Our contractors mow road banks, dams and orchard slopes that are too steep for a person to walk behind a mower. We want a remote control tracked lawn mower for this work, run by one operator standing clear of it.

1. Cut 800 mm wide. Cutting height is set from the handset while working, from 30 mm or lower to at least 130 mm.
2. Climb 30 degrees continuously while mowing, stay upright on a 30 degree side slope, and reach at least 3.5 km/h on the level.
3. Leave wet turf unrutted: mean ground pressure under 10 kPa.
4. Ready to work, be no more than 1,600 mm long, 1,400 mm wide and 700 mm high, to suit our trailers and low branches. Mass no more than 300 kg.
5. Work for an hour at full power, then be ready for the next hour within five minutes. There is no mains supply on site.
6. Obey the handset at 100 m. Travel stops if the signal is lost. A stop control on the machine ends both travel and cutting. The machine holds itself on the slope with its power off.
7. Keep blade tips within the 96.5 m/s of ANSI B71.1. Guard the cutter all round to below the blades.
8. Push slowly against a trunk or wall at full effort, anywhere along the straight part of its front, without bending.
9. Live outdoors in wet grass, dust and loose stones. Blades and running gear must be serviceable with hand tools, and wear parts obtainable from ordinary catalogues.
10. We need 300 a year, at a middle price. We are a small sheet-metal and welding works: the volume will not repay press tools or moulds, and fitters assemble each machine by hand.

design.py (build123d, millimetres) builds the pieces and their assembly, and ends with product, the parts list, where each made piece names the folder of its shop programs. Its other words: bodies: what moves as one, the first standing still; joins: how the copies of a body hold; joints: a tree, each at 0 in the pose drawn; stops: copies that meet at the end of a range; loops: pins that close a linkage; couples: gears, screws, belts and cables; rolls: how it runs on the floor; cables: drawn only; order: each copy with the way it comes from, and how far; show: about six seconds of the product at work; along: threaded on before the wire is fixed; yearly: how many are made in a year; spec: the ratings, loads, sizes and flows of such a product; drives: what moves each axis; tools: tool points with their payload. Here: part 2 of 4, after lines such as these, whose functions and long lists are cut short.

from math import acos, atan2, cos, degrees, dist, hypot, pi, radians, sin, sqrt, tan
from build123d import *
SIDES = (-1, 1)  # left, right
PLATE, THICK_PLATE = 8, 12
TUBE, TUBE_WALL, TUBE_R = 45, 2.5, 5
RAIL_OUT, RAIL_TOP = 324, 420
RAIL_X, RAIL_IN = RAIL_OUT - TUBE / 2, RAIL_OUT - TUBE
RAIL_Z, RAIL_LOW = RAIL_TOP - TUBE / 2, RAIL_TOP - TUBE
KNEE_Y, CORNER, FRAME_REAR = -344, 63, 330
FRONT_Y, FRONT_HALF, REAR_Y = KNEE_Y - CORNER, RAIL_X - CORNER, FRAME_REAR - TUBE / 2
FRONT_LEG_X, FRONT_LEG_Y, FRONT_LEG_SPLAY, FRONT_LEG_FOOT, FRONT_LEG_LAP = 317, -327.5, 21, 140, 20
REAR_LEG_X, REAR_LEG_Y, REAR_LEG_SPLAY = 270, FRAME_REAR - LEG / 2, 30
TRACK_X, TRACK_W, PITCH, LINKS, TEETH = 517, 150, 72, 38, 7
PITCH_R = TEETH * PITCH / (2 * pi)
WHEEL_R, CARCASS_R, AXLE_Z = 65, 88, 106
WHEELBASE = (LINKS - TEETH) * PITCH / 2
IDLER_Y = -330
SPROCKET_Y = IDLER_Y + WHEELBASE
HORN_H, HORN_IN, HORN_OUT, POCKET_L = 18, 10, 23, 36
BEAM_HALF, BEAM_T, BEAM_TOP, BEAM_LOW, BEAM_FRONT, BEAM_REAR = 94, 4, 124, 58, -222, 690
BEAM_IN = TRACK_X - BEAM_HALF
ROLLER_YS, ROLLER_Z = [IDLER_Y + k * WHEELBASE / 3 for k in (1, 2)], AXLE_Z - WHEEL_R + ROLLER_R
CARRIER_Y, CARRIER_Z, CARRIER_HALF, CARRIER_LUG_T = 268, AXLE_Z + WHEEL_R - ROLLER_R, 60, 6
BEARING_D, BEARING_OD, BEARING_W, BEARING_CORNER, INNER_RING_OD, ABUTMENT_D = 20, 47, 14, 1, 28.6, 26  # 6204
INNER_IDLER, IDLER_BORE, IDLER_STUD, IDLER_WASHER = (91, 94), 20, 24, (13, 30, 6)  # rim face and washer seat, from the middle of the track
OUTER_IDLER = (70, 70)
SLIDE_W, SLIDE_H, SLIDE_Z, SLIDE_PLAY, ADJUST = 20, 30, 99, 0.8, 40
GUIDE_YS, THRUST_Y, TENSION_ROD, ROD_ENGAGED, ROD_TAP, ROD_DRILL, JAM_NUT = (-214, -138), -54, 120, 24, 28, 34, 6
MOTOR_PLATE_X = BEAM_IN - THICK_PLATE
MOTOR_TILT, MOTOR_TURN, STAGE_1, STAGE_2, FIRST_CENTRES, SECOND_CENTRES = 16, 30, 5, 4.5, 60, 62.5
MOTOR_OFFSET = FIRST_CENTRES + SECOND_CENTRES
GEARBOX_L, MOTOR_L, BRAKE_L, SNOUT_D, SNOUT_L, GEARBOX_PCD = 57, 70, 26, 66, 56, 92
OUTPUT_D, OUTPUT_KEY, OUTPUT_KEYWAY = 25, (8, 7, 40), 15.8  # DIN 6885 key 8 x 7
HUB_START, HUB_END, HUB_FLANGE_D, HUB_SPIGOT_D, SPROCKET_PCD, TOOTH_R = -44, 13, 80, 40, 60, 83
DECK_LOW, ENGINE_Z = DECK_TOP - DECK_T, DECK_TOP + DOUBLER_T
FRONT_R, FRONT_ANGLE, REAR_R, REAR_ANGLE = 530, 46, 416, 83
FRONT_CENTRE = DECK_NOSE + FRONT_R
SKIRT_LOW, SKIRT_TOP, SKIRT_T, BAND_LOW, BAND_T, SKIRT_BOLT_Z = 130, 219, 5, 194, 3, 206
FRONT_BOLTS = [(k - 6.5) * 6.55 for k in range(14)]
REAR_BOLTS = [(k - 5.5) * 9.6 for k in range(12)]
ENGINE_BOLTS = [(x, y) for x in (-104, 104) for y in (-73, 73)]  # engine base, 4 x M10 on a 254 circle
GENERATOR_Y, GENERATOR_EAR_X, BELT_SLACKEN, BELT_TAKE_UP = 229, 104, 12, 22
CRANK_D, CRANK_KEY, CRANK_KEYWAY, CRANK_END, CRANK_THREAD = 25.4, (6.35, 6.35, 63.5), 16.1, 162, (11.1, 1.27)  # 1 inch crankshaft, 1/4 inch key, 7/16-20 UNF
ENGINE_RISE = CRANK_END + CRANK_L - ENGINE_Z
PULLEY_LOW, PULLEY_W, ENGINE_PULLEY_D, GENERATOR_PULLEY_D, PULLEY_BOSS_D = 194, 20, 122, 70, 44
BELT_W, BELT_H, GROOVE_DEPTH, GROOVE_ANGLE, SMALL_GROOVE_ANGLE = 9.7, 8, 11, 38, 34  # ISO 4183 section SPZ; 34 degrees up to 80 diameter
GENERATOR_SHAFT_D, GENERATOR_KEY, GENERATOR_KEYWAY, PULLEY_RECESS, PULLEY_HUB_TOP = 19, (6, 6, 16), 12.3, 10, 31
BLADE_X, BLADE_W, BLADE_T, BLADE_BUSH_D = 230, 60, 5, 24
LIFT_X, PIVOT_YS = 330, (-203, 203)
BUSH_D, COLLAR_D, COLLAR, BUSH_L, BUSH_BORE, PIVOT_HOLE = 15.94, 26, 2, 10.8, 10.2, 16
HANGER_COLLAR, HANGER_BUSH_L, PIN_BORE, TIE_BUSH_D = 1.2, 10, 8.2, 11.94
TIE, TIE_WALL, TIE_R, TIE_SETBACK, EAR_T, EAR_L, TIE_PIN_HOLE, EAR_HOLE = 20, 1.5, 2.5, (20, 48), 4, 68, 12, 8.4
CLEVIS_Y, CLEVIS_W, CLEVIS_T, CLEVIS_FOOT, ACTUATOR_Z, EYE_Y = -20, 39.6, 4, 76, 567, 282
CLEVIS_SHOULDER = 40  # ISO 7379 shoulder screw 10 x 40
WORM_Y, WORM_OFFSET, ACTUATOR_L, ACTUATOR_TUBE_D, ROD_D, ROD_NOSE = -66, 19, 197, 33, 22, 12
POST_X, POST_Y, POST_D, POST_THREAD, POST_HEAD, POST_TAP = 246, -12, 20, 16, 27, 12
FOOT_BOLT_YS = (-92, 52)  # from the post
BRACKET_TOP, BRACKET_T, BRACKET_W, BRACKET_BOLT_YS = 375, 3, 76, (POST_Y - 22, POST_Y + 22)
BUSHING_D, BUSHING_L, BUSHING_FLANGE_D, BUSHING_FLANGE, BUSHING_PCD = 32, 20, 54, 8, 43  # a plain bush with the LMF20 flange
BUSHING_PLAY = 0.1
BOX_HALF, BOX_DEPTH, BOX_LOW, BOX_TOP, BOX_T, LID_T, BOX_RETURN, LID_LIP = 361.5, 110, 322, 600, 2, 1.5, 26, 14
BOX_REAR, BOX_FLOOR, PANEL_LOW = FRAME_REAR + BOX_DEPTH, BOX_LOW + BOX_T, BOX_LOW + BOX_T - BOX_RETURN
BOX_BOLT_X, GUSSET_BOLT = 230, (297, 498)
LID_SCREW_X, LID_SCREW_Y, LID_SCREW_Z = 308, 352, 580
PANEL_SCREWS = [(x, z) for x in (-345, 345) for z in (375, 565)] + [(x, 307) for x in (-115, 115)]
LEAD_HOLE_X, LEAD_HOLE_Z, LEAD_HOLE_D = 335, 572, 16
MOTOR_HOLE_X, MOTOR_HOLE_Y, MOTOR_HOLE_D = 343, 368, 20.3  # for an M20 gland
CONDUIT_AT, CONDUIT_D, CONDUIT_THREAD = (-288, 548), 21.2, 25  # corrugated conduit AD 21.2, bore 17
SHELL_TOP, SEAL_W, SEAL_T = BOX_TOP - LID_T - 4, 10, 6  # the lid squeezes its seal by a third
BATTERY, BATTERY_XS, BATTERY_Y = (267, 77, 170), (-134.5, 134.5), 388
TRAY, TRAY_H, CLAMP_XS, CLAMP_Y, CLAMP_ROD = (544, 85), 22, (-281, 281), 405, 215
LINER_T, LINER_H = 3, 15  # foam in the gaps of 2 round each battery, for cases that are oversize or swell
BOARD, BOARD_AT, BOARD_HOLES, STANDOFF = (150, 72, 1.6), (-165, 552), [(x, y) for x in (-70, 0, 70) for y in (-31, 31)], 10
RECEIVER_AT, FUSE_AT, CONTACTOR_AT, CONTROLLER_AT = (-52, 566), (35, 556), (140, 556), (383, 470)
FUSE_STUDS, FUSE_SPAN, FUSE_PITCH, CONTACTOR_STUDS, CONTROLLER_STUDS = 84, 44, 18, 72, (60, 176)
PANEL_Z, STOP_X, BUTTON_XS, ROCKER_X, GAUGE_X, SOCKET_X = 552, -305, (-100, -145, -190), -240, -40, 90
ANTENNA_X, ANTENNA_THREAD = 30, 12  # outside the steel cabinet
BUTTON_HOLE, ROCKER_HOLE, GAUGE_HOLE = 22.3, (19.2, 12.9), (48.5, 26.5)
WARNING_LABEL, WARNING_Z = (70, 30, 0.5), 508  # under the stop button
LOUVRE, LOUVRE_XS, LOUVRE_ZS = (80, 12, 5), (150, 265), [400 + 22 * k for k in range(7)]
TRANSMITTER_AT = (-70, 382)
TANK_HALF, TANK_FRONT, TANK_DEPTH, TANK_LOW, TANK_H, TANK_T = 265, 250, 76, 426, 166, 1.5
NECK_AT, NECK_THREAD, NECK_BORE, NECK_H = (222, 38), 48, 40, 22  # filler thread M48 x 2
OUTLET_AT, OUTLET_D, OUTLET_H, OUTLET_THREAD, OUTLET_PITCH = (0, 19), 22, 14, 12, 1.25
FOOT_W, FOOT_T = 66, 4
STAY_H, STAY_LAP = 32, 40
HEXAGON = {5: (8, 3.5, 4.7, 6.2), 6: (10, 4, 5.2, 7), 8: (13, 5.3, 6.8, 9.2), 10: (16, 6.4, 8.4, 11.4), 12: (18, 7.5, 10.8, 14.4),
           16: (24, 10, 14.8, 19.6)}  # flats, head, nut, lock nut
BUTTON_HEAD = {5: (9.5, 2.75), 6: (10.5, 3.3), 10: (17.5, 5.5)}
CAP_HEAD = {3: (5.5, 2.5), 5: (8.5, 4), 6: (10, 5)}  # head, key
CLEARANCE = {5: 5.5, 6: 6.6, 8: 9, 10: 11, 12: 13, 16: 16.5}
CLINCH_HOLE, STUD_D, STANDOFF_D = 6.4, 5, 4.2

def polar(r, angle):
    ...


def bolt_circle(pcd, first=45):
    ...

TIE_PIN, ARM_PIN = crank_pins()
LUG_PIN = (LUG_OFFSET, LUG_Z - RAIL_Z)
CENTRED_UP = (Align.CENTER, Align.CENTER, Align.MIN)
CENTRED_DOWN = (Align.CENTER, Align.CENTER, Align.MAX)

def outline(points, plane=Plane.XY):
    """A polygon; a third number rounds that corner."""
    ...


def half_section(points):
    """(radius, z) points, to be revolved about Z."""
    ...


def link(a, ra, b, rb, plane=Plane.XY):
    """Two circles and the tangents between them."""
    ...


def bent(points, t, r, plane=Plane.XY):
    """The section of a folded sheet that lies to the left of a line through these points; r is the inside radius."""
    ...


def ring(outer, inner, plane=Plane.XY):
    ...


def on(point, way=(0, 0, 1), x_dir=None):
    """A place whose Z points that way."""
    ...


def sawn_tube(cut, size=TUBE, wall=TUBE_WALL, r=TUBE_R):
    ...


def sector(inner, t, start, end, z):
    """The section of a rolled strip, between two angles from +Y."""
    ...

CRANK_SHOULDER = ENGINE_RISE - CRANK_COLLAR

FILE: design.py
def make_tank_back():
    t = TANK_T
    with BuildPart() as shell:
        plan = bent([(TANK_HALF, t), (TANK_HALF, TANK_DEPTH), (-TANK_HALF, TANK_DEPTH), (-TANK_HALF, t)], t, t, Plane.XY.offset(t))
        extrude(plan, TANK_H - 2 * t)
        fillet(shell.edges().filter_by(Axis.X).group_by(Axis.Y)[0], t)
    return shell.part


FILLER_NECK = [(NECK_BORE / 2 + 2, -TANK_T), (NECK_BORE / 2 + 2, 0), (26, 0), (26, 3), (22.5, 3), (22.5, 8.5), (NECK_THREAD / 2, 8.5),
               (NECK_THREAD / 2, NECK_H - 1.4), (NECK_THREAD / 2 - 1.4, NECK_H)]
OUTLET_BOSS = [(8, -TANK_T), (8, 0), (OUTLET_D / 2, 0), (OUTLET_D / 2, OUTLET_H - 0.5), (OUTLET_D / 2 - 0.5, OUTLET_H)]


def make_filler_neck():
    with BuildPart() as neck:
        revolve(half_section([*FILLER_NECK, (NECK_BORE / 2, NECK_H), (NECK_BORE / 2, -TANK_T)]), Axis.Z)
    return neck.part


def make_outlet_boss():
    with BuildPart() as boss:
        revolve(half_section([*OUTLET_BOSS, (OUTLET_THREAD / 2, OUTLET_H), (OUTLET_THREAD / 2, -TANK_T)]), Axis.Z)
    return boss.part


def make_tank_foot():
    top = TANK_LOW - RAIL_Z
    with BuildPart() as foot:
        extrude(bent([(0, -17), (0, top), (TANK_FRONT + 5 - REAR_Y + TUBE / 2, top)], FOOT_T, FOOT_T, Plane.YZ), FOOT_W / 2, both=True)
        with Locations(on((0, 0, 0), (0, 1, 0))):
            Hole(CLEARANCE[10] / 2)
    return foot.part


def make_tank_stay():
    """Ties an end of the tank to a post gusset, so that the tank cannot rock on its feet."""
    end, reach = TANK_HALF - GUSSET_BOLT[0], RAIL_OUT - THICK_PLATE - GUSSET_BOLT[0] - 5  # short of the post's weld
    with BuildPart() as stay:
        extrude(bent([(reach, 0), (end, 0), (end, -STAY_LAP)], FOOT_T, FOOT_T), STAY_H / 2, both=True)
        with Locations(on((0, 0, 0), (0, 1, 0))):
            Hole(CLEARANCE[10] / 2)
    return stay.part


# Cabinet: the shell has its origin under the middle of the front wall's outer face

def pair(middle, span):
    return [(middle[0] + s * span / 2, middle[1]) for s in SIDES]


def corners(middle, size):
    return [(middle[0] + a * size[0] / 2, middle[1] + b * size[1] / 2) for a in SIDES for b in SIDES]


WALL_STUDS = pair(FUSE_AT, FUSE_STUDS) + pair(CONTACTOR_AT, CONTACTOR_STUDS)
SIDE_STUDS = corners(CONTROLLER_AT, CONTROLLER_STUDS)
BOARD_POSTS = [(BOARD_AT[0] + x, BOARD_AT[1] + z) for x, z in BOARD_HOLES]
BOX_BOLTS = [(s * x, z) for s in SIDES for x, z in ((BOX_BOLT_X, RAIL_Z), GUSSET_BOLT)]


def make_cabinet_shell():
    t, half, deep, lip = BOX_T, BOX_HALF, BOX_DEPTH, BOX_HALF - BOX_RETURN
    top, relief = SHELL_TOP, 3 * BOX_T
    wall_holes = [(BOX_BOLTS, CLEARANCE[10]), (pair((0, LID_SCREW_Z), 2 * LID_SCREW_X), CLINCH_HOLE),
                  (pair((0, LEAD_HOLE_Z), 2 * LEAD_HOLE_X), LEAD_HOLE_D),
                  ([CONDUIT_AT], CONDUIT_THREAD + 0.3), (WALL_STUDS, STUD_D), (BOARD_POSTS, STANDOFF_D)]
    floor_holes = [(pair((0, MOTOR_HOLE_Y), 2 * MOTOR_HOLE_X), MOTOR_HOLE_D), ([(x, CLAMP_Y) for x in CLAMP_XS], CLEARANCE[6])]
    with BuildPart() as shell:
        plan = bent([(-lip, deep), (-half, deep), (-half, 0), (half, 0), (half, deep), (lip, deep)], t, t, Plane.XY.offset(BOX_FLOOR + 0.3))
        extrude(plan, top - BOX_FLOOR - 0.3)
        with Locations((0, 0, BOX_LOW)):
            Box(3 * half, 2 * relief, 2 * relief, mode=Mode.SUBTRACT)
        extrude(bent([(0, BOX_LOW + 2 * relief), (0, BOX_LOW), (deep - t, BOX_LOW), (deep - t, PANEL_LOW)], t, t, Plane.YZ), half - relief, both=True)
        with Locations((0, deep / 2, BOX_LOW)):
            Box(2 * (half - t - 0.3), deep - 2 * relief, t, align=CENTRED_UP)
        for points, d in wall_holes:
            with Locations(*[on((x, 0, z), (0, 1, 0)) for x, z in points]):
                Cylinder(d / 2, 3 * t, mode=Mode.SUBTRACT)
        for points, d in floor_holes:
            with Locations(*[(x, y - FRAME_REAR, BOX_LOW) for x, y in points]):
                Cylinder(d / 2, 3 * t, mode=Mode.SUBTRACT)
        with Locations(*[on((x, deep, z), (0, 1, 0)) for x, z in PANEL_SCREWS],
                       *[on((s * half, LID_SCREW_Y - FRAME_REAR, LID_SCREW_Z), (1, 0, 0)) for s in SIDES]):
            Cylinder(CLINCH_HOLE / 2, 3 * t, mode=Mode.SUBTRACT)
        with Locations(*[on((half, y - FRAME_REAR, z), (1, 0, 0)) for y, z in SIDE_STUDS]):
            Cylinder(STUD_D / 2, 3 * t, mode=Mode.SUBTRACT)
    return shell.part


def make_cabinet_lid():
    t, half, rear = LID_T, BOX_HALF + LID_T, BOX_DEPTH + 2 * LID_T
    drop, ear = LID_SCREW_Z - BOX_TOP, outline([(-9, 10), (-9, -9, 8), (9, -9, 8), (9, 10)])
    with BuildPart() as lid:
        extrude(bent([(rear, -LID_LIP), (rear, 0), (-t, 0), (-t, -LID_LIP)], t, t, Plane.YZ), half - 3 * t, both=True)
        extrude(bent([(half, -LID_LIP), (half, 0), (-half, 0), (-half, -LID_LIP)], t, t, Plane.XZ.offset(3 * t - rear)), rear - 5 * t)
        for s in SIDES:
            for plane in (Plane((s * LID_SCREW_X, 0, drop), (1, 0, 0), (0, -1, 0)),
                          Plane((s * BOX_HALF, LID_SCREW_Y - FRAME_REAR, drop), (0, s, 0), (s, 0, 0))):
                extrude(plane * ear, t)
                with Locations(plane):
                    Cylinder(CLEARANCE[5] / 2, 3 * t, mode=Mode.SUBTRACT)
    return lid.part


def louvre(x, y, z):
    """The hood of a louvre that opens toward -Y."""
    length, width, high = LOUVRE
    mouth = [Vector(x + a, y - width / 2, z + b) for a,
             b in ((-length / 2, 0), (length / 2, 0), (length / 2 - high, high), (high - length / 2, high))]
    root = [Vector(x + s * length / 2, y + width / 2, z) for s in SIDES]
    faces = [mouth, [mouth[0], mouth[1], root[1], root[0]], [mouth[3], mouth[2], root[1], root[0]], [mouth[0], mouth[3], root[0]],
             [mouth[1], mouth[2], root[1]]]
    return Solid(Shell([Face(Wire.make_polygon(f)) for f in faces])).fix()


PANEL_HOLES = [([(-x, z) for x, z in PANEL_SCREWS], CLEARANCE[5]), ([(-x, PANEL_Z) for x in (STOP_X, *BUTTON_XS, SOCKET_X)], BUTTON_HOLE),
               ([(-ANTENNA_X, PANEL_Z)], ANTENNA_THREAD + 0.3)]
PANEL_WINDOWS = [((-ROCKER_X, PANEL_Z), ROCKER_HOLE), ((-GAUGE_X, PANEL_Z), GAUGE_HOLE)]
PANEL_LOUVRES = [(-x, z) for x in LOUVRE_XS for z in LOUVRE_ZS]


def make_cabinet_panel():
    """Drawn as seen from behind, so that its X is the mower's -x."""
    with BuildPart() as panel:
        with BuildSketch():
            add(outline([(-BOX_HALF, PANEL_LOW), (BOX_HALF, PANEL_LOW), (BOX_HALF, SHELL_TOP), (-BOX_HALF, SHELL_TOP)]))
            for points, d in PANEL_HOLES:
                with Locations(*points):
                    Circle(d / 2, mode=Mode.SUBTRACT)
            for middle, size in PANEL_WINDOWS:
                with Locations(middle):
                    Rectangle(*size, mode=Mode.SUBTRACT)
        extrude(amount=LID_T)
        add([louvre(x, y, LID_T) for x, y in PANEL_LOUVRES])
        add([louvre(x, y, 0) for x, y in PANEL_LOUVRES], mode=Mode.SUBTRACT)
    return panel.part


def make_battery_tray():
    t, (x, y) = BOX_T, [size / 2 for size in TRAY]
    with BuildPart() as tray:
        extrude(bent([(-x, TRAY_H), (-x, 0), (x, 0), (x, TRAY_H)], t, t, Plane.XZ), y - 4 * t, both=True)
        extrude(bent([(-y, TRAY_H), (-y, 0), (y, 0), (y, TRAY_H)], t, t, Plane.YZ), x - 4 * t, both=True)
    return tray.part


CLAMP_CUT = (CLAMP_XS[0] - 12, 0, CLAMP_XS[1] + 12, 0)


def make_battery_clamp():
    with BuildPart() as clamp:
        add(sawn_tube(CLAMP_CUT, TIE, TIE_WALL, TIE_R))
        with Locations(*[(x, 0) for x in CLAMP_XS]):
            Hole(CLEARANCE[6] / 2)
    return clamp.part


def make_relay_board():
    with BuildPart() as board:
        Box(*BOARD, align=CENTRED_UP)
        with Locations(*BOARD_HOLES):
            Hole(1.6)
    return board.part


# Standard parts

def hexagon(flats, high):
    """A hexagon with both faces chamfered."""
    r, c = flats / 2, flats * 0.062
    with BuildPart() as head:
        with BuildSketch():
            RegularPolygon(r, 6, major_radius=False)
        extrude(amount=high)
        revolve(half_section([(0, 0), (r - 0.1, 0), (r * 1.2, c * 1.3), (r * 1.2, high - c * 1.3), (r - 0.1, high), (0, high)]), Axis.Z,
                mode=Mode.INTERSECT)
    return head.part


def shank(d, length):
    tip = min(0.6, 0.12 * d)
    return half_section([(0, 0), (d / 2, 0), (d / 2, tip - length), (d / 2 - tip, -length), (0, -length)])


def make_bolt(d, length, head=None):
    with BuildPart() as bolt:
        add(hexagon(*(head or HEXAGON[d][:2])))
        revolve(shank(d, length), Axis.Z)
    return bolt.part


def make_socket_screw(d, length, button=False):
    across, high = BUTTON_HEAD[d] if button else (CAP_HEAD[d][0], d)
    crown = [(across / 2, 0.15 * high), (0.42 * across, 0.6 * high),
             (0.24 * across, high)] if button else [(across / 2, 0.9 * high), (0.45 * across, high)]
    with BuildPart() as screw:
        revolve(half_section([(0, 0), (across / 2, 0), *crown, (0, high)]), Axis.Z)
        revolve(shank(d, length), Axis.Z)
        with BuildSketch(Plane.XY.offset(high)):
            RegularPolygon(0.3 * d if button else CAP_HEAD[d][1] / 2, 6, major_radius=False)
        extrude(amount=-0.55 * high, mode=Mode.SUBTRACT)
    return screw.part


def make_shoulder_screw():
    with BuildPart() as screw:
        revolve(shank(8, CLEVIS_SHOULDER + 13), Axis.Z)
        Cylinder(4.99, CLEVIS_SHOULDER, align=CENTRED_DOWN)
        add(make_can(16, 7, 0.6))
        with BuildSketch(Plane.XY.offset(7)):
            RegularPolygon(2.5, 6, major_radius=False)
        extrude(amount=-4, mode=Mode.SUBTRACT)
    return screw.part


def make_nut(d, locking=True, heights=None):
    flats, (high, overall) = HEXAGON[d][0], heights or HEXAGON[d][2:]
    with BuildPart() as nut:
        add(hexagon(flats, high))
        if locking:
            revolve(half_section([(0, high), (0.47 * flats, high), (0.4 * flats, overall), (0, overall)]), Axis.Z)
        Hole(d / 2)
    return nut.part


def make_washer(bore, outside, t):
    with BuildPart() as washer:
        extrude(ring(outside, bore), t)
    return washer.part


def make_rod(d, length):
    with BuildPart() as rod:
        revolve(shank(d, length), Axis.Z)
    return rod.part


def make_stud():
    with BuildPart() as stud:
        revolve(half_section([(0, 0), (STUD_D / 2, 0), (STUD_D / 2, 11.4), (1.9, 12), (0, 12)]), Axis.Z)
    return stud.part


def make_clinch_nut():
    with BuildPart() as nut:
        revolve(half_section([(2.5, -0.9), (CLINCH_HOLE / 2, -0.9), (CLINCH_HOLE / 2, 0), (4.35, 0), (4.35, 2), (2.5, 2)]), Axis.Z)
    return nut.part


def make_key(width, high, length):
    """Round-ended; it lies along Z and stands out along X."""
    with BuildPart() as key:
        with BuildSketch(Plane.YZ):
            SlotOverall(length, width, rotation=90)
        extrude(amount=high)
    return key.part


def make_bearing_ring(bore, outside, width):
    a, b, c = bore / 2, outside / 2, BEARING_CORNER
    with BuildPart() as race:
        inner_ring = outside == INNER_RING_OD
        bore_side = [(a + c, width), (a, width - c), (a, c), (a + c, 0)] if inner_ring else [(a, width), (a, 0)]
        seat_side = [(b, 0), (b, width)] if inner_ring else [(b - c, 0), (b, c), (b, width - c), (b - c, width)]
        revolve(half_section(seat_side + bore_side), Axis.Z)
    return race.part


def make_linear_bushing():
    r, bore, low = BUSHING_D / 2, (POST_D + BUSHING_PLAY) / 2, BUSHING_FLANGE - BUSHING_L
    with BuildPart() as bushing:
        revolve(half_section([(bore, low), (r - 0.5, low), (r, low + 0.5), (r, 0), (BUSHING_FLANGE_D / 2, 0),
                              (BUSHING_FLANGE_D / 2, BUSHING_FLANGE - 1),
                              (BUSHING_FLANGE_D / 2 - 1, BUSHING_FLANGE), (bore, BUSHING_FLANGE)]), Axis.Z)
        with Locations(*[(x, y, BUSHING_FLANGE) for x, y in bolt_circle(BUSHING_PCD)]):
            CounterBoreHole(CLEARANCE[5] / 2, 4.5, 5, BUSHING_FLANGE)
    return bushing.part


def make_grommet(hole):
    r = hole / 2
    with BuildPart() as grommet:
        revolve(half_section([(r - 2.5, -2), (r + 2, -2), (r + 2, 0), (r, 0), (r, BOX_T), (r + 1, BOX_T), (r - 1, BOX_T + 3), (r - 1, BOX_T + 12),
                              (r - 2.5, BOX_T + 12)]), Axis.Z)
    return grommet.part


def make_gland(thread, bore):
    """Its hexagon and cap outside the wall, its thread through it."""
    r = thread / 2
    with BuildPart() as gland:
        add(hexagon(thread + 4, 5))
        revolve(half_section([(0, -9), (r, -9), (r, 7), (r + 2, 7), (r + 2, 22, 3), (0, 22)]), Axis.Z)
        Hole(bore / 2)
    return gland.part


def make_lid_seal():
    with BuildPart() as seal:  # drawn free
        Box(2 * BOX_HALF, BOX_DEPTH + LID_T, SEAL_T, align=(Align.CENTER, Align.MIN, Align.MAX))
        with Locations((0, SEAL_W)):
            Box(2 * (BOX_HALF - SEAL_W), BOX_DEPTH + LID_T - 2 * SEAL_W, SEAL_T, align=(Align.CENTER, Align.MIN, Align.MAX), mode=Mode.SUBTRACT)
    return seal.part


def make_tray_liner():
    length, width = (size - 2 * BOX_T for size in TRAY)
    with BuildPart() as liner:  # drawn free
        with BuildSketch():
            Rectangle(length, width)
            Rectangle(length - 2 * LINER_T, width - 2 * LINER_T, mode=Mode.SUBTRACT)
            Rectangle(LINER_T, width)
        extrude(amount=LINER_H)
    return liner.part


# Track: its origin is on the idler's axis

def link_places(shift=0):
    """One place on the line between the axles for each link, Z outward and Y along the track."""
    places, half_turn = [], pi * PITCH_R
    for k in range(LINKS):
        second, s = divmod((k + shift) * PITCH + 0.001, WHEELBASE + half_turn)
        angle = max(s - WHEELBASE, 0) / PITCH_R + pi * second
        y = min(s, WHEELBASE) if not second else WHEELBASE - min(s, WHEELBASE)
        places.append(on((0, y, 0), (0, sin(angle), -cos(angle))))
    return places


def track_link():
    """The tread over one steel link: two ribbed lugs with their shoulders, and the block between them."""
    lug = [(-72, -3), (-72, 17), (-48, 11), (-35, 5), (-31, 13), (-14, 13), (-14, -21), (-28, -21), (-32, -14), (-50, -9)]
    shoulder = [(-71, 15), (-71, 31), (-48, 29), (-41, 21), (-41, 7)]
    foot = CARCASS_R - 5
    with BuildPart() as tread:
        for s in SIDES:
            for shape, top, flare in ((lug, AXLE_Z, 1.28), (shoulder, CARCASS_R + 8, 1.12)):
                crown = outline([(s * u, s * v) for u, v in shape], Plane.XY.offset(top))
                base = outline([(s * (u + (u + 43) * 0.07), s * v * flare) for u, v in shape], Plane.XY.offset(foot))
                loft([base, crown], ruled=True)
        with Locations(*[(s * u, 0, AXLE_Z) for s in SIDES for u in (22, 39, 47, 55, 63)]):
            Box(1.6, PITCH, 3, mode=Mode.SUBTRACT)
        with Locations((0, 0, foot)):
            Box(20, 26, 11, align=CENTRED_UP)
    return tread.part


def make_track():
    with BuildPart() as horns:
        for s in SIDES:
            horn = outline([(-14, WHEEL_R + 2), (-6, WHEEL_R - HORN_H), (6, WHEEL_R - HORN_H), (14, WHEEL_R + 2)], Plane.YZ.offset(s * HORN_IN))
            extrude(horn, s * (HORN_OUT - HORN_IN))
    places, parts = link_places(), [*track_link().solids(), *horns.part.solids()]
    with BuildPart() as track:
        extrude(link((0, 0), CARCASS_R, (WHEELBASE, 0), CARCASS_R, Plane.YZ), TRACK_W / 2, both=True)
        extrude(link((0, 0), WHEEL_R, (WHEELBASE, 0), WHEEL_R, Plane.YZ), TRACK_W / 2, both=True, mode=Mode.SUBTRACT)
        with Locations(*link_places(0.5)):
            with Locations((0, 0, CARCASS_R - 4)):
                Box(2 * HORN_IN - 2, POCKET_L, 30, align=CENTRED_DOWN, mode=Mode.SUBTRACT)
        add([place * part for place in places for part in parts])
    return track.part


# Gearmotor: its origin is on the output axis at the mounting face, Z outward, X toward the motor

GEARBOX_THREADS = bolt_circle(GEARBOX_PCD)
OUTPUT_END = TRACK_X + HUB_END - 1 - MOTOR_PLATE_X
OUTPUT_KEY_Z = OUTPUT_END - OUTPUT_KEY[2] / 2 - 6
OUTPUT_BEARING_ZS, MOTOR_BEARING_ZS = (-14, 34), (-11, 1 - MOTOR_L)


def make_gearbox_case():
    with BuildPart() as case:
        extrude(link((0, 0), 60, (MOTOR_OFFSET, 0), 74), -GEARBOX_L)
        fillet(case.edges().group_by(Axis.Z)[-1], 4)
        Cylinder(SNOUT_D / 2, SNOUT_L, align=CENTRED_UP)
        extrude(link((0, 0), 54, (MOTOR_OFFSET, 0), 60, Plane.XY.offset(-16)), 21 - GEARBOX_L, mode=Mode.SUBTRACT)
        revolve(half_section([(0, -16), (27.5, -16), (27.5, -1), (24, -1), (24, 34), (27.5, 34), (27.5, SNOUT_L), (0, SNOUT_L)]), Axis.Z,
                mode=Mode.SUBTRACT)
        with Locations((SECOND_CENTRES, 0, -6)):
            Cylinder(7.55, GEARBOX_L - 7, align=CENTRED_DOWN, mode=Mode.SUBTRACT)
        with Locations((MOTOR_OFFSET, 0, -GEARBOX_L)):
            Cylinder(11, 12, mode=Mode.SUBTRACT)
        with Locations(*GEARBOX_THREADS):
            Cylinder(5, 14.5, align=CENTRED_DOWN, mode=Mode.SUBTRACT)
    return case.part


def make_gearbox_seal():
    """Radial lip seal 30 x 55 x 7; its lip is drawn free, inside the shaft."""
    with BuildPart() as seal:
        revolve(half_section([(27.6, 0), (27.6, 7), (15.5, 7), (14.4, 2.5), (15.4, 1), (17.5, 1), (17.5, 5), (25.5, 5), (25.5, 0)]), Axis.Z)
    return seal.part


def make_gearbox_output():
    shoulder, r = TRACK_X + HUB_START - MOTOR_PLATE_X, OUTPUT_D / 2 - 0.01
    wheel = SECOND_CENTRES * STAGE_2 / (STAGE_2 + 1) - 0.25
    with BuildPart() as shaft:
        revolve(half_section([(0, -33), (wheel, -33), (wheel, -18), (18, -18), (18, -14), (14.98, -14), (14.98, shoulder), (r, shoulder),
                              (r, OUTPUT_END - 1), (r - 1, OUTPUT_END),
                              (5, OUTPUT_END), (5, OUTPUT_END - 26), (0, OUTPUT_END - 26)]), Axis.Z)
        with Locations((OUTPUT_D / 2 - 4, 0, OUTPUT_KEY_Z)):
            add(make_key(*OUTPUT_KEY), mode=Mode.SUBTRACT)
    return shaft.part


def make_gearbox_layshaft():
    wheel, pinion = FIRST_CENTRES * STAGE_1 / (STAGE_1 + 1) - 0.25, SECOND_CENTRES / (STAGE_2 + 1) - 0.25
    with BuildPart() as shaft:
        revolve(half_section([(0, -55.8), (7.5, -55.8), (7.5, -50), (wheel, -50), (wheel, -36), (pinion, -36), (pinion, -16.2), (7.5, -16.2),
                              (7.5, -6.2), (0, -6.2)]), Axis.Z)
    return shaft.part


def make_motor_case():
    with BuildPart() as case:
        Cylinder(68, MOTOR_L, align=CENTRED_DOWN)
        with Locations((0, 0, -6)):
            with PolarLocations(70, 24, 7.5):
                Box(12, 4, MOTOR_L - 8, align=CENTRED_DOWN)
        with Locations(on((66, 0, -MOTOR_L / 2), (1, 0, 0))):
            Cylinder(11, 26, align=CENTRED_UP)
        with Locations((0, 0, -12)):
            Cylinder(63, MOTOR_L - 25, align=CENTRED_DOWN, mode=Mode.SUBTRACT)
        Cylinder(17.5, MOTOR_L, align=CENTRED_DOWN, mode=Mode.SUBTRACT)
    return case.part


def make_motor_rotor():
    pinion, tail = FIRST_CENTRES / (STAGE_1 + 1) - 0.25, 4 - MOTOR_L - BRAKE_L
    with BuildPart() as rotor:
        revolve(half_section([(0, 21), (pinion, 21), (pinion, 7), (7.48, 7), (7.48, -11), (10, -11), (10, -16), (37, -16), (37, -53), (10, -53),
                              (10, 12 - MOTOR_L), (7.48, 12 - MOTOR_L),
                              (7.48, -MOTOR_L - 3), (35, -MOTOR_L - 3), (35, -MOTOR_L - 7), (7.48, -MOTOR_L - 7), (7.48, tail), (0, tail)]), Axis.Z)
    return rotor.part


def make_motor_stator():
    with BuildPart() as stator:
        extrude(ring(126, 75, Plane.XY.offset(-15)), -39)
        with PolarLocations(47, 12):
            Box(16, 5, 4 * MOTOR_L, mode=Mode.SUBTRACT)
    return stator.part


def make_motor_brake():
    with BuildPart() as brake:
        revolve(half_section([(40, 0), (48, 0), (48, -BRAKE_L, 3), (0, -BRAKE_L), (0, 3 - BRAKE_L), (9, 3 - BRAKE_L), (9, -7.3), (40, -7.3)]), Axis.Z)
        extrude(link((0, 0), 12, (78, 0), 6, Plane.XY.offset(-BRAKE_L)), -4)  # hand release
    return brake.part


# Actuator: its origin is the rear eye, the rod runs toward -Y, the motor lies above the rod toward -X

ALONG_ROD = Plane.XZ


def make_actuator_gearbox():
    with BuildPart() as case:
        with Locations((0, -52, 0)):
            Box(42, 50, 44)
        with Locations(on((0, WORM_Y, WORM_OFFSET), (1, 0, 0))):
            Cylinder(21, 42)
        fillet(case.edges().filter_by(Axis.Y), 4)
        with BuildSketch(ALONG_ROD.offset(77)):
            Circle(20.5)
        extrude(amount=15)
        with Locations(on((-21, WORM_Y, WORM_OFFSET), (-1, 0, 0))):
            Cylinder(26, 9, align=CENTRED_UP)
        extrude(link((0, 0), 14, (-30, 0), 14, Plane.YZ), PLATE / 2, both=True)
        with Locations(on((0, 0, 0), (1, 0, 0))):
            Hole(PIVOT_HOLE / 2)
        with BuildSketch(ALONG_ROD.offset(35)):
            Circle(ROD_D / 2 + 0.5)
        extrude(amount=60, mode=Mode.SUBTRACT)
    return case.part


def make_actuator_tube():
    with BuildPart() as tube:
        extrude(ring(ACTUATOR_TUBE_D, ROD_D + 0.2, ALONG_ROD.offset(92)), ACTUATOR_L - 100)
        with Locations((0, -92, ACTUATOR_TUBE_D / 2 - 2)):
            Box(12, ACTUATOR_L - 104, 14, align=(Align.CENTER, Align.MAX, Align.MIN))  # limit switch rail
    return tube.part


def make_actuator_wiper():
    with BuildPart() as cap:
        extrude(ring(ACTUATOR_TUBE_D + 3, ROD_D + 0.2, ALONG_ROD.offset(ACTUATOR_L - 8)), 8)
        with Locations((0, 8 - ACTUATOR_L, ACTUATOR_TUBE_D / 2 - 2)):
            Box(13, 8, 14.5, align=(Align.CENTER, Align.MAX, Align.MIN))
    return cap.part


def make_actuator_rod():
    with BuildPart() as rod:
        with BuildSketch(ALONG_ROD.offset(ROD_NOSE)):
            Circle(ROD_D / 2)
        extrude(amount=-182)
        with Locations(on((0, 0, 0), (1, 0, 0))):
            Cylinder(8, 31)
            Hole(5.05)
    return rod.part


def make_can(d, length, edge):
    """A plain motor can or end cap."""
    with BuildPart() as can:
        revolve(half_section([(0, 0), (d / 2, 0), (d / 2, length, edge), (0, length)]), Axis.Z)
    return can.part


# Engine: the origin is on the crankshaft, level with the engine plate; its mounting face is ENGINE_RISE higher

SHROUD_R, SHROUD_TOP, SHROUD_NOSE, SHROUD_LOW, HEAD_TOP, BLOCK_R = 106, 251, -313, 165, 196, 85
HEAD_FRONT, STARTER_AT, OIL_CAP_AT, CLEANER_AT, FILTER_AT = -303, (-110, -62), (-134, 62, 208), (149, -120, 129), (172, 150, 174)
SUMP_FLOOR = ENGINE_RISE + 20
CRANK_KEY_Z = CRANK_SHOULDER - 4 - CRANK_KEY[2] / 2


def make_engine_block():
    with BuildPart() as block:
        with BuildSketch(Plane.XY.offset(ENGINE_RISE)):
            Circle(BLOCK_R + 8)
            for foot in ENGINE_BOLTS:
                add(link((0, 0), 45, foot, 14))
        extrude(amount=26)
        with Locations((0, 0, SHROUD_LOW)):
            Cylinder(BLOCK_R, SHROUD_LOW - ENGINE_RISE, align=CENTRED_DOWN)
            Cylinder(SHROUD_R, 5, align=CENTRED_DOWN)
        with Locations((0, -160, 105)):
            Box(96, 170, 100)
        with Locations(*[(0, -112 - 14 * k, 112) for k in range(9)]):
            Box(128, 4, 140)
        extrude(outline([(-72, HEAD_FRONT, 14), (86, HEAD_FRONT, 10), (86, -240), (-72, -240)], Plane.XY.offset(50)), HEAD_TOP - 50)
        with Locations((0, 0, SUMP_FLOOR)):
            Cylinder(BLOCK_R - 8, SHROUD_LOW - 20 - SUMP_FLOOR, align=CENTRED_UP, mode=Mode.SUBTRACT)
        Hole(17.53)
        with Locations(*[(x, y, ENGINE_RISE) for x, y in ENGINE_BOLTS]):
            Cylinder(5, 24, align=CENTRED_UP, mode=Mode.SUBTRACT)
    return block.part


def make_engine_crankshaft():
    end, r = CRANK_END - ENGINE_Z, CRANK_D / 2 - 0.01
    with BuildPart() as shaft:
        revolve(half_section([(0, end + 32), (CRANK_THREAD[0] / 2, end + 32), (CRANK_THREAD[0] / 2, end), (r - 1, end), (r, end + 1),
                              (r, CRANK_SHOULDER), (17.5, CRANK_SHOULDER), (17.5, SUMP_FLOOR + 0.2), (55, SUMP_FLOOR + 0.2), (55, 76), (17.5, 76), (17.5, 105),
                              (55, 105), (55, SHROUD_LOW - 20.2), (17.5, SHROUD_LOW - 20.2), (17.5, 172), (BLOCK_R, 172), (BLOCK_R, 205), (20, 205),
                              (20, 225), (0, 225)]), Axis.Z)
        with Locations((0, 0, 205)):
            with PolarLocations(66, 14):
                Box(36, 3, 28, align=CENTRED_UP)
        with Locations((CRANK_D / 2 - CRANK_KEY[1] / 2, 0, CRANK_KEY_Z)):
            add(make_key(*CRANK_KEY), mode=Mode.SUBTRACT)
    return shaft.part


def shroud_height(lift):
    """The shroud's side view: level over the fan, falling to the nose."""
    with BuildSketch(Plane.YZ) as side:
        with BuildLine():
            top = SHROUD_TOP + lift
            Polyline((SHROUD_NOSE - 7, top - 25), (SHROUD_NOSE - 7, HEAD_TOP), (-125, HEAD_TOP), (-95, SHROUD_LOW), (115, SHROUD_LOW), (115, top),
                     (-60, top))
            TangentArc((-60, top), (SHROUD_NOSE - 7, top - 25), tangent=(-1, 0))
        make_face()
    return side.sketch


def shroud_form(wall):
    r, nose = SHROUD_R - wall, SHROUD_NOSE + wall
    with BuildPart() as form:
        with BuildSketch() as plan:
            add(link((0, 0), r, (0, SHROUD_NOSE), r - 13))
            split(bisect_by=Plane.XZ.offset(-nose), keep=Keep.BOTTOM)
            fillet(plan.vertices().group_by(Axis.Y)[0], 24 - wall)
        extrude(amount=300)
        extrude(shroud_height(-wall), 2 * r, both=True, mode=Mode.INTERSECT)
        fillet([e for e in form.edges() if e.bounding_box().min.Z > HEAD_TOP + 15 and abs(e.center().X) + abs(e.center().Y + 60) > 1], 9 - wall)
    return form.part


def make_engine_shroud():
    with BuildPart() as panel:
        panel_plan = [(54, -266, 6), (92, -40), (-92, -40), (-54, -266, 6)]
        extrude(outline(panel_plan, Plane.XY.offset(SHROUD_TOP - 22)), 30, taper=14)
        extrude(shroud_height(5), SHROUD_R, both=True, mode=Mode.INTERSECT)
    with BuildPart() as shroud:
        add(shroud_form(0))
        add(panel.part)
        with Locations((0, 0, SHROUD_TOP - 12)):
            Cylinder(SHROUD_R - 3, 17, align=CENTRED_UP)
        with Locations((*STARTER_AT, SHROUD_LOW + 8)):
            Cone(34, 24, 42, align=CENTRED_UP)
        add(shroud_form(3), mode=Mode.SUBTRACT)
        Hole(BLOCK_R + 1)
    return shroud.part


def make_shroud_screw():
    with BuildPart() as screw:
        Cylinder(8, 2, align=CENTRED_UP)
        add(hexagon(10, 7))
    return screw.part


def make_fan_ring():
    with BuildPart() as trim:
        revolve(half_section([(BLOCK_R, 0), (100, 0), (99, 3, 1.5), (BLOCK_R + 2, 3, 1)]), Axis.Z)
    return trim.part

def make_fan_screen():
    with BuildPart() as screen:
        with BuildSketch():
            Circle(BLOCK_R + 1)
            openings = [sector(r, 6.5, a + 80 / r, a + 22.5 - 80 / r, 0) for r in range(24, 80, 10) for a in [22.5 * k for k in range(16)]]
            add(openings, mode=Mode.SUBTRACT)
        extrude(amount=-3)
        Cylinder(20, 2, align=CENTRED_UP)
    return screen.part


def make_valve_cover():
    with BuildPart() as cover:
        with BuildSketch(Plane.XZ):
            RectangleRounded(92, 112, 10)
        extrude(amount=6)
        with Locations(*[on((x, -6, z), (0, -1, 0)) for x, z in corners((0, 0), (78, 96))]):
            add(hexagon(10, 6))
        dome = [(-26, -50), (26, -50), (42, -28), (42, 28), (26, 50), (-26, 50)]
        extrude(outline(dome, Plane.XZ.offset(6)), 10, taper=15)
        extrude(outline([(0.84 * x, 0.84 * z) for x, z in dome], Plane.XZ.offset(16)), 12, taper=15)
        fillet(cover.edges().group_by(Axis.Y)[0], 4)
    return cover.part


def make_muffler():
    with BuildPart() as muffler:
        with Locations((-137, -200, 72)):
            Box(78, 160, 76)
        fillet(muffler.edges(), 14)
        with Locations(on((-72, -262, 80), (-1, 0, 0))):
            Cylinder(14, 34, align=CENTRED_UP)
        with Locations(on((-137, -270, 60), (0, -1, 0))):
            Cylinder(11, 18, align=CENTRED_UP)
    return muffler.part


def make_muffler_guard():
    top, side = 122, -186
    with BuildPart() as guard:
        for y in (-113, -128, -165, -225, -240, -288):
            with BuildLine(Plane.XZ.offset(-y)) as hoop:
                FilletPolyline((-94, top), (side, top), (side, 30), radius=10)
            with BuildSketch(Plane((-94, y, top), z_dir=(1, 0, 0))):
                Circle(1.5)
            sweep(path=hoop.wire())
        with Locations(*[on((x, -200, top + 2.4), (0, 1, 0)) for x in (-100, -124, -148, -172)],
                       *[on((side - 2.4, -200, z), (0, 1, 0)) for z in (40, 70, 100)]):
            Cylinder(1.5, 188)
        with Locations((-137, -165, 110), (-137, -240, 110)):
            Box(10, 2, 12, align=CENTRED_UP)
    return guard.part


def make_air_cleaner():
    with BuildPart() as cleaner:
        with BuildSketch():
            RectangleRounded(76, 176, 18)
        extrude(amount=90, taper=1.5)
        fillet(cleaner.edges().group_by(Axis.Z)[-1], 11)
        with BuildSketch(Plane.XY.offset(90)):
            with Locations((0, 20)):
                RectangleRounded(42, 110, 12)
        extrude(amount=-4, mode=Mode.SUBTRACT)
        with Locations((8, -62, 0)):
            Cylinder(20, 46, align=CENTRED_DOWN)
        with Locations(on((0, -62, -11), (0, -1, 0))):  # intake duct
            Cylinder(10, 78, align=CENTRED_UP)
        add(Pos(CLEANER_AT).inverse() * make_carburettor(), mode=Mode.SUBTRACT)
    return cleaner.part


def make_cleaner_knob():
    with BuildPart() as knob:
        Cylinder(9, 6, align=CENTRED_UP)
        with BuildSketch(Plane.XY.offset(6)):
            Circle(19)
            with PolarLocations(22, 6):
                Circle(6.5, mode=Mode.SUBTRACT)
        extrude(amount=8)
    return knob.part


def make_carburettor():
    with BuildPart() as carburettor:
        with Locations(on((86, -252, 118), (1, 0, 0))):
            Box(44, 22, 6, align=CENTRED_UP)
            Cylinder(15, 50, align=CENTRED_UP)
            Cylinder(8, 78, align=CENTRED_UP)
            Cylinder(3, 88, align=CENTRED_UP)
        with Locations((114, -252, 110)):
            Cylinder(20, 42, align=CENTRED_DOWN)
        with Locations((102, -250, 128), (124, -250, 128)):
            Cylinder(4, 20, align=CENTRED_UP)
        with Locations((113, -250, 148)):
            Box(38, 12, 2, align=CENTRED_UP)
        with Locations(on((118, -252, 100), (0, 1, 0))):
            Cylinder(4, 40, align=CENTRED_UP)
    return carburettor.part


def make_starter():
    with BuildPart() as starter:
        with Locations((*STARTER_AT, 44)):
            Cylinder(33, 104, align=CENTRED_UP)
        with Locations(on((STARTER_AT[0] - 12, STARTER_AT[1] + 25, 90), (0, 1, 0))):
            Cylinder(5, 18, align=CENTRED_UP)
    return starter.part


def make_starter_bracket():
    with BuildPart() as bracket:
        with Locations((*STARTER_AT, 148)):
            Cylinder(36, 25, align=CENTRED_UP)
        with Locations(on((STARTER_AT[0] - 34, STARTER_AT[1] + 6, 164), (-1, 0, 0))):
            add(hexagon(12, 8))
        with BuildSketch(Plane.XZ.offset(35 - STARTER_AT[1])):  # lifting eye
            add(link((STARTER_AT[0] - 2, 164), 9, (STARTER_AT[0] - 12, 200), 11))
            with Locations((STARTER_AT[0] - 12, 200)):
                Circle(6, mode=Mode.SUBTRACT)
        extrude(amount=3)
        Cylinder(SHROUD_R + 4, 2 * SHROUD_TOP, mode=Mode.SUBTRACT)
        with Locations((0, -80, 0)):
            Box(2 * SHROUD_R, 160, 2 * SHROUD_TOP, mode=Mode.SUBTRACT)
    return bracket.part


def make_oil_tube():
    with BuildPart() as tube:
        with BuildLine() as path:
            FilletPolyline((*polar(BLOCK_R, 155), 60), (*OIL_CAP_AT[:2], 60), OIL_CAP_AT, radius=30)
        with BuildSketch(Plane(OIL_CAP_AT)):
            Circle(13)
        sweep(path=path.wire())
        Cylinder(BLOCK_R, 2 * SHROUD_TOP, mode=Mode.SUBTRACT)
    return tube.part


def make_oil_cap():
    with BuildPart() as cap:
        add(make_can(42, 16, 2))
        with PolarLocations(22.5, 14):
            Cylinder(2.5, 13, align=CENTRED_UP, mode=Mode.SUBTRACT)
    return cap.part


def make_plug_cap():
    with BuildPart() as cap:
        revolve(half_section([(0, 0), (8, 0), (8, 50), (6, 52), (6, 66), (3, 70), (3, 80), (0, 80)]), Axis.Z)
        with Locations(on((0, 0, 12), (0, 1, 0))):
            Cylinder(7, 22, align=CENTRED_UP)
    return cap.part


def make_fuel_pump():
    with BuildPart() as pump:
        extrude(link(polar(SHROUD_R - 10, 40), 12, (128, 108), 16, Plane.XY.offset(SHROUD_LOW - 8)), 3)
        with Locations((128, 108, SHROUD_LOW - 5)):
            Cylinder(20, 22, align=CENTRED_UP)
            with PolarLocations(15, 4, 45):
                Cylinder(3, 26, align=CENTRED_UP)
        with Locations(on((128, 108, FILTER_AT[2]), (1, 0, 0))):
            Cylinder(4, FILTER_AT[0] - 128, align=CENTRED_UP)
        with Locations(on((FILTER_AT[0], 102, FILTER_AT[2]), (0, 1, 0))):
            Cylinder(5, FILTER_AT[1] - 102, align=CENTRED_UP)
        Cylinder(BLOCK_R, 2 * SHROUD_TOP, mode=Mode.SUBTRACT)
    return pump.part


def make_fuel_filter():
    with BuildPart() as body:
        revolve(half_section([(0, 0), (16, 0, 4), (16, 26), (4, 32), (4, 42), (0, 42)]), Axis.Z)
    return body.part


# Generator: the origin is on its shaft at the mounting face

GENERATOR_SHAFT_END = PULLEY_LOW + PULLEY_RECESS + 1 - ENGINE_Z
GENERATOR_KEY_Z = GENERATOR_SHAFT_END + 2 + GENERATOR_KEY[2] / 2


def make_generator_case():
    with BuildPart() as case:
        with BuildSketch():
            for s in SIDES:
                add(link((0, 0), 72, (s * GENERATOR_EAR_X, 0), 14))
            with Locations(*pair((0, 0), 2 * GENERATOR_EAR_X)):
                Circle(CLEARANCE[10] / 2, mode=Mode.SUBTRACT)
        extrude(amount=12)
        add(make_can(132, 122, 12))
        with Locations((0, 0, 30)):
            with PolarLocations(67, 18, 10):
                Box(8, 4, 70, align=CENTRED_UP)
        with Locations((-20, -20, 122)):  # rectifier, regulator and terminals
            Box(44, 36, 26, align=CENTRED_UP)
        for start in range(-75, 150, 45):  # the fan draws air in at the top and blows it out below the fins
            extrude(sector(30, 14, start, start + 35, 122), 20, dir=(0, 0, -1), mode=Mode.SUBTRACT)
        with Locations((0, 0, 16)):
            with PolarLocations(56, 9):
                Box(26, 14, 12, align=CENTRED_UP, mode=Mode.SUBTRACT)
        with Locations((0, 0, 14)):
            Cylinder(46, 90, align=CENTRED_UP, mode=Mode.SUBTRACT)
        Cylinder(12.53, 116, align=CENTRED_UP, mode=Mode.SUBTRACT)
    return case.part


def make_generator_rotor():
    end, r, shoulder = GENERATOR_SHAFT_END, GENERATOR_SHAFT_D / 2 - 0.01, PULLEY_LOW + PULLEY_HUB_TOP - ENGINE_Z
    with BuildPart() as rotor:
        revolve(half_section([(0, end + 20), (4, end + 20), (4, end), (r - 0.5, end), (r, end + 0.5), (r, shoulder), (12.5, shoulder), (12.5, 14.2),
                              (45, 14.2), (45, 103.8), (12.5, 103.8), (12.5, 115), (0, 115)]), Axis.Z)
        with Locations((GENERATOR_SHAFT_D / 2 - 3.5, 0, GENERATOR_KEY_Z)):
            add(make_key(*GENERATOR_KEY), mode=Mode.SUBTRACT)
    return rotor.part


def make_v_belt():
    r, narrow = ENGINE_PULLEY_D / 2, BELT_W / 2 - BELT_H * tan(radians(GROOVE_ANGLE / 2))
    with BuildPart() as belt:
        section = outline([(-r, -BELT_W / 2), (BELT_H - r, -narrow), (BELT_H - r, narrow), (-r, BELT_W / 2)], Plane.YZ)
        sweep(section, link((0, 0), r, (0, GENERATOR_Y), GENERATOR_PULLEY_D / 2).outer_wire())
    return belt.part


# Fuel fittings and electrics

def make_fuel_cap():
    with BuildPart() as cap:
        revolve(half_section([(NECK_THREAD / 2, -11), (29, -11), (29, 3, 3), (20, 6), (0, 7), (0, 0), (NECK_THREAD / 2, 0)]), Axis.Z)
    return cap.part


def make_fuel_tap():
    with BuildPart() as tap:
        revolve(shank(OUTLET_THREAD, 12), Axis.Z)
        add(hexagon(17, 22))
        with Locations(on((0, 0, 14), (0, 1, 0))):
            Cylinder(4, 22, align=CENTRED_UP)
        with Locations((0, 0, 22)):
            Box(22, 5, 10, align=CENTRED_UP)
    return tap.part


BATTERY_POST = (BATTERY[0] / 2 - 20, -18)


def make_battery():
    with BuildPart() as battery:
        with BuildSketch():
            RectangleRounded(*BATTERY[:2], 5)
        extrude(amount=BATTERY[2])
        fillet(battery.edges().group_by(Axis.Z)[0], 3)
        with Locations(*[(s * BATTERY_POST[0], BATTERY_POST[1], BATTERY[2]) for s in SIDES]):
            Cylinder(8, 10, align=CENTRED_UP)
    return battery.part


def flanged_case(size, flange, studs):
    with BuildPart() as case:
        with BuildSketch():
            RectangleRounded(*flange, 5)
            with Locations(*studs):
                Circle(CLEARANCE[5] / 2, mode=Mode.SUBTRACT)
        extrude(amount=3)
        with BuildSketch():
            RectangleRounded(*size[:2], 5)
        extrude(amount=size[2])
    return case.part


def make_controller():
    with BuildPart() as controller:
        add(flanged_case((84, 156, 44), (84, 192), corners((0, 0), CONTROLLER_STUDS)))
        with BuildSketch(Plane.XY.offset(44)):  # fan and its guard
            RectangleRounded(60, 60, 5)
            add([sector(r, 4, a + 6, a + 84, 0) for r in (11, 17, 23) for a in (0, 90, 180, 270)], mode=Mode.SUBTRACT)
        extrude(amount=10)
    return controller.part


def make_contactor():
    with BuildPart() as contactor:
        add(flanged_case((52, 46, 44), (86, 30), pair((0, 0), CONTACTOR_STUDS)))
        with Locations((-14, 0, 44), (14, 0, 44)):
            Cylinder(6, 8, align=CENTRED_UP)
    return contactor.part


def make_fuse_holder():
    with BuildPart() as holder:
        add(flanged_case((66, 56, 22), (98, 30), pair((0, 0), FUSE_STUDS)))
        with Locations((0, 0, 22)):
            with GridLocations(FUSE_SPAN, FUSE_PITCH, 2, 3):
                Cylinder(6, 8, align=CENTRED_UP)
    return holder.part


def make_receiver():
    with BuildPart() as receiver:
        Box(46, 26, 15, align=CENTRED_UP)
        chamfer(receiver.edges().group_by(Axis.Z)[-1], 1.5)
    return receiver.part


def make_panel_fitting(head, thread, length):
    """A push button, socket or antenna: this head outside, its threaded body behind the panel."""
    with BuildPart() as fitting:
        revolve(half_section([(0, -length), (thread / 2, -length), (thread / 2, 0), *head, (0, head[-1][1])]), Axis.Z)
    return fitting.part


def make_panel_nut(thread):
    with BuildPart() as nut:
        add(hexagon(thread + 5, 4))
        Hole(thread / 2)
    return nut.part


def make_warning_label():
    with BuildPart() as label:
        Box(*WARNING_LABEL, align=CENTRED_UP)
    return label.part


def make_snap_in(body, bezel):
    """A rocker switch or gauge, with a barb on each short side."""
    with BuildPart() as unit:
        Box(*body, align=CENTRED_DOWN)
        Box(*bezel, align=CENTRED_UP)
        for s in SIDES:
            edge = s * body[0] / 2
            extrude(outline([(edge, -LID_T), (edge + s * 0.7, -LID_T), (edge, -8)], Plane.XZ), 3, both=True)
    return unit.part


# Transmitter: the origin is under its middle, and its face is toward -Y

FACE = Plane.XZ.offset(22)
GIMBAL_X, GIMBAL_Z, DISPLAY_Z, KEY_X, PANEL_DEPTH = 43, 92, 32, 35, 1


def make_transmitter_case():
    half = [(70, 6, 16), (70, 128, 8), (24, 142), (20, 154, 4)]
    with BuildPart() as case:
        extrude(outline(half + [(-p[0], *p[1:]) for p in half[::-1]], FACE), -44)
        fillet(case.edges().group_by(Axis.Y)[0], 3)
        with Locations((-49, 0, 0), (49, 0, 0)):
            Box(11, 36, 8, align=CENTRED_UP)
        with BuildSketch(FACE):
            with Locations(*pair((0, GIMBAL_Z), 2 * GIMBAL_X)):
                Circle(22)
            with Locations((0, DISPLAY_Z)):
                Rectangle(54, 30)
        extrude(amount=-2, mode=Mode.SUBTRACT)
        with BuildSketch(FACE):
            add(outline([(28, 135), (32, 117), (64, 117), (61, 126)]))  # switch panel
            with Locations((KEY_X, DISPLAY_Z)):
                RectangleRounded(12, 34, 2)
            add(outline([(0, 54), (46, 54), (71, 65), (71, 64), (46, 52.5), (46, 18), (39, 11), (0, 11), (0, 12), (38.5, 12), (45, 18.5), (45, 53),
                         (0, 53)]))  # seams round the display and over the grips
            with Locations(*[(60, z) for z in range(24, 53, 7)]):
                Rectangle(23, 2, rotation=20)
            mirror(about=Plane.YZ)
            with Locations((0, 146)):
                SlotOverall(32, 7)  # name plate
        extrude(amount=-PANEL_DEPTH, mode=Mode.SUBTRACT)
        with BuildSketch(FACE):
            add(outline([(0, 117), (14, 117), (14, 88), (9, 83), (0, 83)]))  # centre plate
            with Locations((12, 73)):
                Rectangle(3, 11)  # trim levers
            with Locations((33, 59)):
                Rectangle(14, 3)
            mirror(about=Plane.YZ)
        extrude(amount=2)
        with Locations(on((0, FACE.origin.Y - 2, 76), (1, 0, 0))):  # strap lug
            Cylinder(4, 4)
            Cylinder(1.5, 4, mode=Mode.SUBTRACT)
    return case.part


def make_gimbal():
    with BuildPart() as gimbal:
        revolve(half_section([(0, 0), (22, 0), (22, 3), (17, 3), (15, 1), (5, 1), (2, 6), (2, 18), (4, 18), (4, 30), (0, 30)]), Axis.Z)
        Box(30, 12, 5, align=CENTRED_UP)
    return gimbal.part


def make_display():
    with BuildPart() as display:
        Box(54, 30, 1.5, align=CENTRED_UP)
    return display.part


def make_toggle():
    with BuildPart() as toggle:
        revolve(half_section([(0, 0), (4.5, 0), (4.5, 3), (1.3, 4), (2, 17, 1), (0, 17)]), Axis.Z)
    return toggle.part


def make_transmitter_handle():
    with BuildPart() as handle:
        with BuildLine(Plane.XZ) as path:
            FilletPolyline((-40, 128), (-40, 158), (40, 158), (40, 128), radius=6)
        with BuildSketch(Plane((-40, 0, 128))):
            Circle(1.8)
        sweep(path=path.wire())
        add(make_transmitter_case(), mode=Mode.SUBTRACT)
    return handle.part


# Where each copy stands. Lists run left before right, then front before rear.

UP, DOWN, FORWARD, REARWARD = (0, 0, 1), (0, 0, -1), (0, -1, 0), (0, 1, 0)


def upright(x, y, z, t, turn=0):
    """A plate that stands along the mower, with the middle of its thickness at x."""
    return on((x - t / 2, y, z), (1, 0, 0)) * Rot(Z=turn)


def outward(x, points, way=1):
    """On both sides at this distance from the middle, pointing away from it (or toward it)."""
    return [on((s * x, y, z), (s * way, 0, 0)) for s in SIDES for y, z in points]


def on_axles(offset, points, way=1):
    """At both ends of these axles of each track, pointing away from the track's middle."""
    return [on((s * TRACK_X + e * offset, y, z), (e * way, 0, 0)) for s in SIDES for y, z in points for e in SIDES]


def on_track(points, offset=0):
    return [on((s * (TRACK_X + offset), y, z), (s, 0, 0), DOWN) for s in SIDES for y, z in points]


def leg_places(x, y, splay):
    return [on((s * x, y, RAIL_LOW), (0, -s, 0), (s * sin(radians(splay)), 0, -cos(radians(splay)))) for s in SIDES]


def within(places, *locals_):
    return [place * local for place in places for local in locals_]


def flat(points, z, way=UP):
    return [on((x, y, z), way) for x, y in points]


IDLER, SPROCKET, CARRIER = [(IDLER_Y, AXLE_Z)], [(SPROCKET_Y, AXLE_Z)], [(CARRIER_Y, CARRIER_Z)]
ROAD = [(y, ROLLER_Z) for y in ROLLER_YS]
ROLLERS = ROAD + CARRIER
PIVOTS = [(y, RAIL_Z) for y in PIVOT_YS]
TIE_PINS, ARM_PINS, LUG_PINS = ([(y + pin[0], z + pin[1]) for y, z in PIVOTS] for pin in (TIE_PIN, ARM_PIN, LUG_PIN))
BRACKET_BOLTS, EYE, CLEVIS_PIN = [(y, RAIL_Z) for y in BRACKET_BOLT_YS], [(EYE_Y, ACTUATOR_Z)], [(CLEVIS_Y, ACTUATOR_Z)]
CRANK_OUT = LIFT_X + PLATE / 2
HANGER_X = CRANK_OUT + (HANGER_COLLAR + HANGER_BUSH_L) / 2
HANGER_ANGLE = degrees(atan2(LUG_PIN[1] - ARM_PIN[1], LUG_PIN[0] - ARM_PIN[0]))
MOTOR_WAY = (0, -cos(radians(MOTOR_TILT)), sin(radians(MOTOR_TILT)))
GEARBOXES = [on((s * MOTOR_PLATE_X, SPROCKET_Y, AXLE_Z), (s, 0, 0), MOTOR_WAY) for s in SIDES]
MOTORS = [gearbox * Pos(MOTOR_OFFSET, 0, -GEARBOX_L) * Rot(Z=-s * MOTOR_TURN) for s, gearbox in zip(SIDES, GEARBOXES)]  # glands upward
OUTPUTS, HUBS = on_track(SPROCKET, MOTOR_PLATE_X - TRACK_X), on_track(SPROCKET)
ACTUATORS = [Pos(s * LIFT_X, EYE_Y, ACTUATOR_Z) * Rot(Y=90 - 90 * s) for s in SIDES]  # the left one is the right one upside down
BUSHINGS = [Pos(s * POST_X, POST_Y, BRACKET_TOP) for s in SIDES]
POSTS, BLADES = [(s * POST_X, POST_Y) for s in SIDES], [(s * BLADE_X, 0) for s in SIDES]
FOOT_BOLTS = [(x, y + along) for x, y in POSTS for along in FOOT_BOLT_YS]
RIMS = [Pos(0, FRONT_CENTRE, SKIRT_BOLT_Z) * Rot(Z=180), Pos(0, 0, SKIRT_BOLT_Z)]
RIM_BOLTS = [(rim, r, a) for rim, r, angles in zip(RIMS, (FRONT_R, REAR_R), (FRONT_BOLTS, REAR_BOLTS)) for a in angles]
ENGINE, GENERATOR, TANK = [Pos(0, 0, ENGINE_Z)], [Pos(0, GENERATOR_Y, ENGINE_Z)], [Pos(0, TANK_FRONT, TANK_LOW)]
GENERATOR_EARS = pair((0, GENERATOR_Y), 2 * GENERATOR_EAR_X)
CLAMP_RODS, MOTOR_HOLES = [(x, CLAMP_Y) for x in CLAMP_XS], pair((0, MOTOR_HOLE_Y), 2 * MOTOR_HOLE_X)
TRANSMITTER = [Pos(*TRANSMITTER_AT, BOX_TOP)]
WALL, PANEL_FACE, SIDE_WALL = FRAME_REAR + BOX_T, BOX_REAR + LID_T, BOX_HALF - BOX_T


def on_idler_seats(height):
    return [on((s * (TRACK_X + e * (seat + height)), *IDLER[0]), (s * e, 0, 0)) for s in SIDES for e,
            (_, seat) in zip(SIDES, (INNER_IDLER, OUTER_IDLER))]


def on_wall(points, y, way=REARWARD):
    return [on((x, y, z), way) for x, z in points]


def on_panel(xs, y=PANEL_FACE, way=REARWARD):
    return on_wall([(x, PANEL_Z) for x in xs], y, way)


def on_face(points, depth=0):
    return within(TRANSMITTER, *[Location(FACE) * Pos(x, z, -depth) for x, z in points])


def on_studs(height):
    """On the cabinet's studs, this far from its outer face."""
    return on_wall(WALL_STUDS, FRAME_REAR + height) + [on((BOX_HALF - height, y, z), (-1, 0, 0)) for y, z in SIDE_STUDS]


def on_cabinet_screws(depth, way):
    """At the screws of the lid and then of the panel, this far outside the shell."""
    front = on_wall(pair((0, LID_SCREW_Z), 2 * LID_SCREW_X), FRAME_REAR - depth, (0, -way, 0))
    return front + outward(BOX_HALF + depth, [(LID_SCREW_Y, LID_SCREW_Z)], way) + on_wall(PANEL_SCREWS, BOX_REAR + depth, (0, way, 0))


PLACES = {
    "Side rail": [on((s * RAIL_X, KNEE_Y, RAIL_Z), (0, 0, s), REARWARD) for s in SIDES],
    "Corner tube": [on((s * FRONT_HALF, FRONT_Y, RAIL_Z), (0, 0, s), (s, 1, 0)) for s in SIDES],
    "Front tube": [Pos(0, FRONT_Y, RAIL_Z)],
    "Rear tube": [Pos(0, REAR_Y, RAIL_Z) * Rot(Z=180)],
    "Sleeve": outward(RAIL_IN, PIVOTS + BRACKET_BOLTS) + on_wall(pair((0, RAIL_Z), 2 * BOX_BOLT_X), FRAME_REAR - TUBE),
    "Front leg": leg_places(FRONT_LEG_X, FRONT_LEG_Y, FRONT_LEG_SPLAY),
    "Rear leg": leg_places(REAR_LEG_X, REAR_LEG_Y, REAR_LEG_SPLAY),
    "Left track beam": [Pos(-TRACK_X, 0, BEAM_TOP)],
    "Right track beam": [Pos(TRACK_X, 0, BEAM_TOP)],
    "Beam nose": [upright(s * (BEAM_IN - THICK_PLATE / 2), *IDLER[0], THICK_PLATE) for s in SIDES],
    "Motor plate": [upright(s * (BEAM_IN - THICK_PLATE / 2), *SPROCKET[0], THICK_PLATE) for s in SIDES],
    "Guide bulkhead": [on((s * TRACK_X, y + PLATE / 2, SLIDE_Z), FORWARD) for s in SIDES for y in GUIDE_YS],
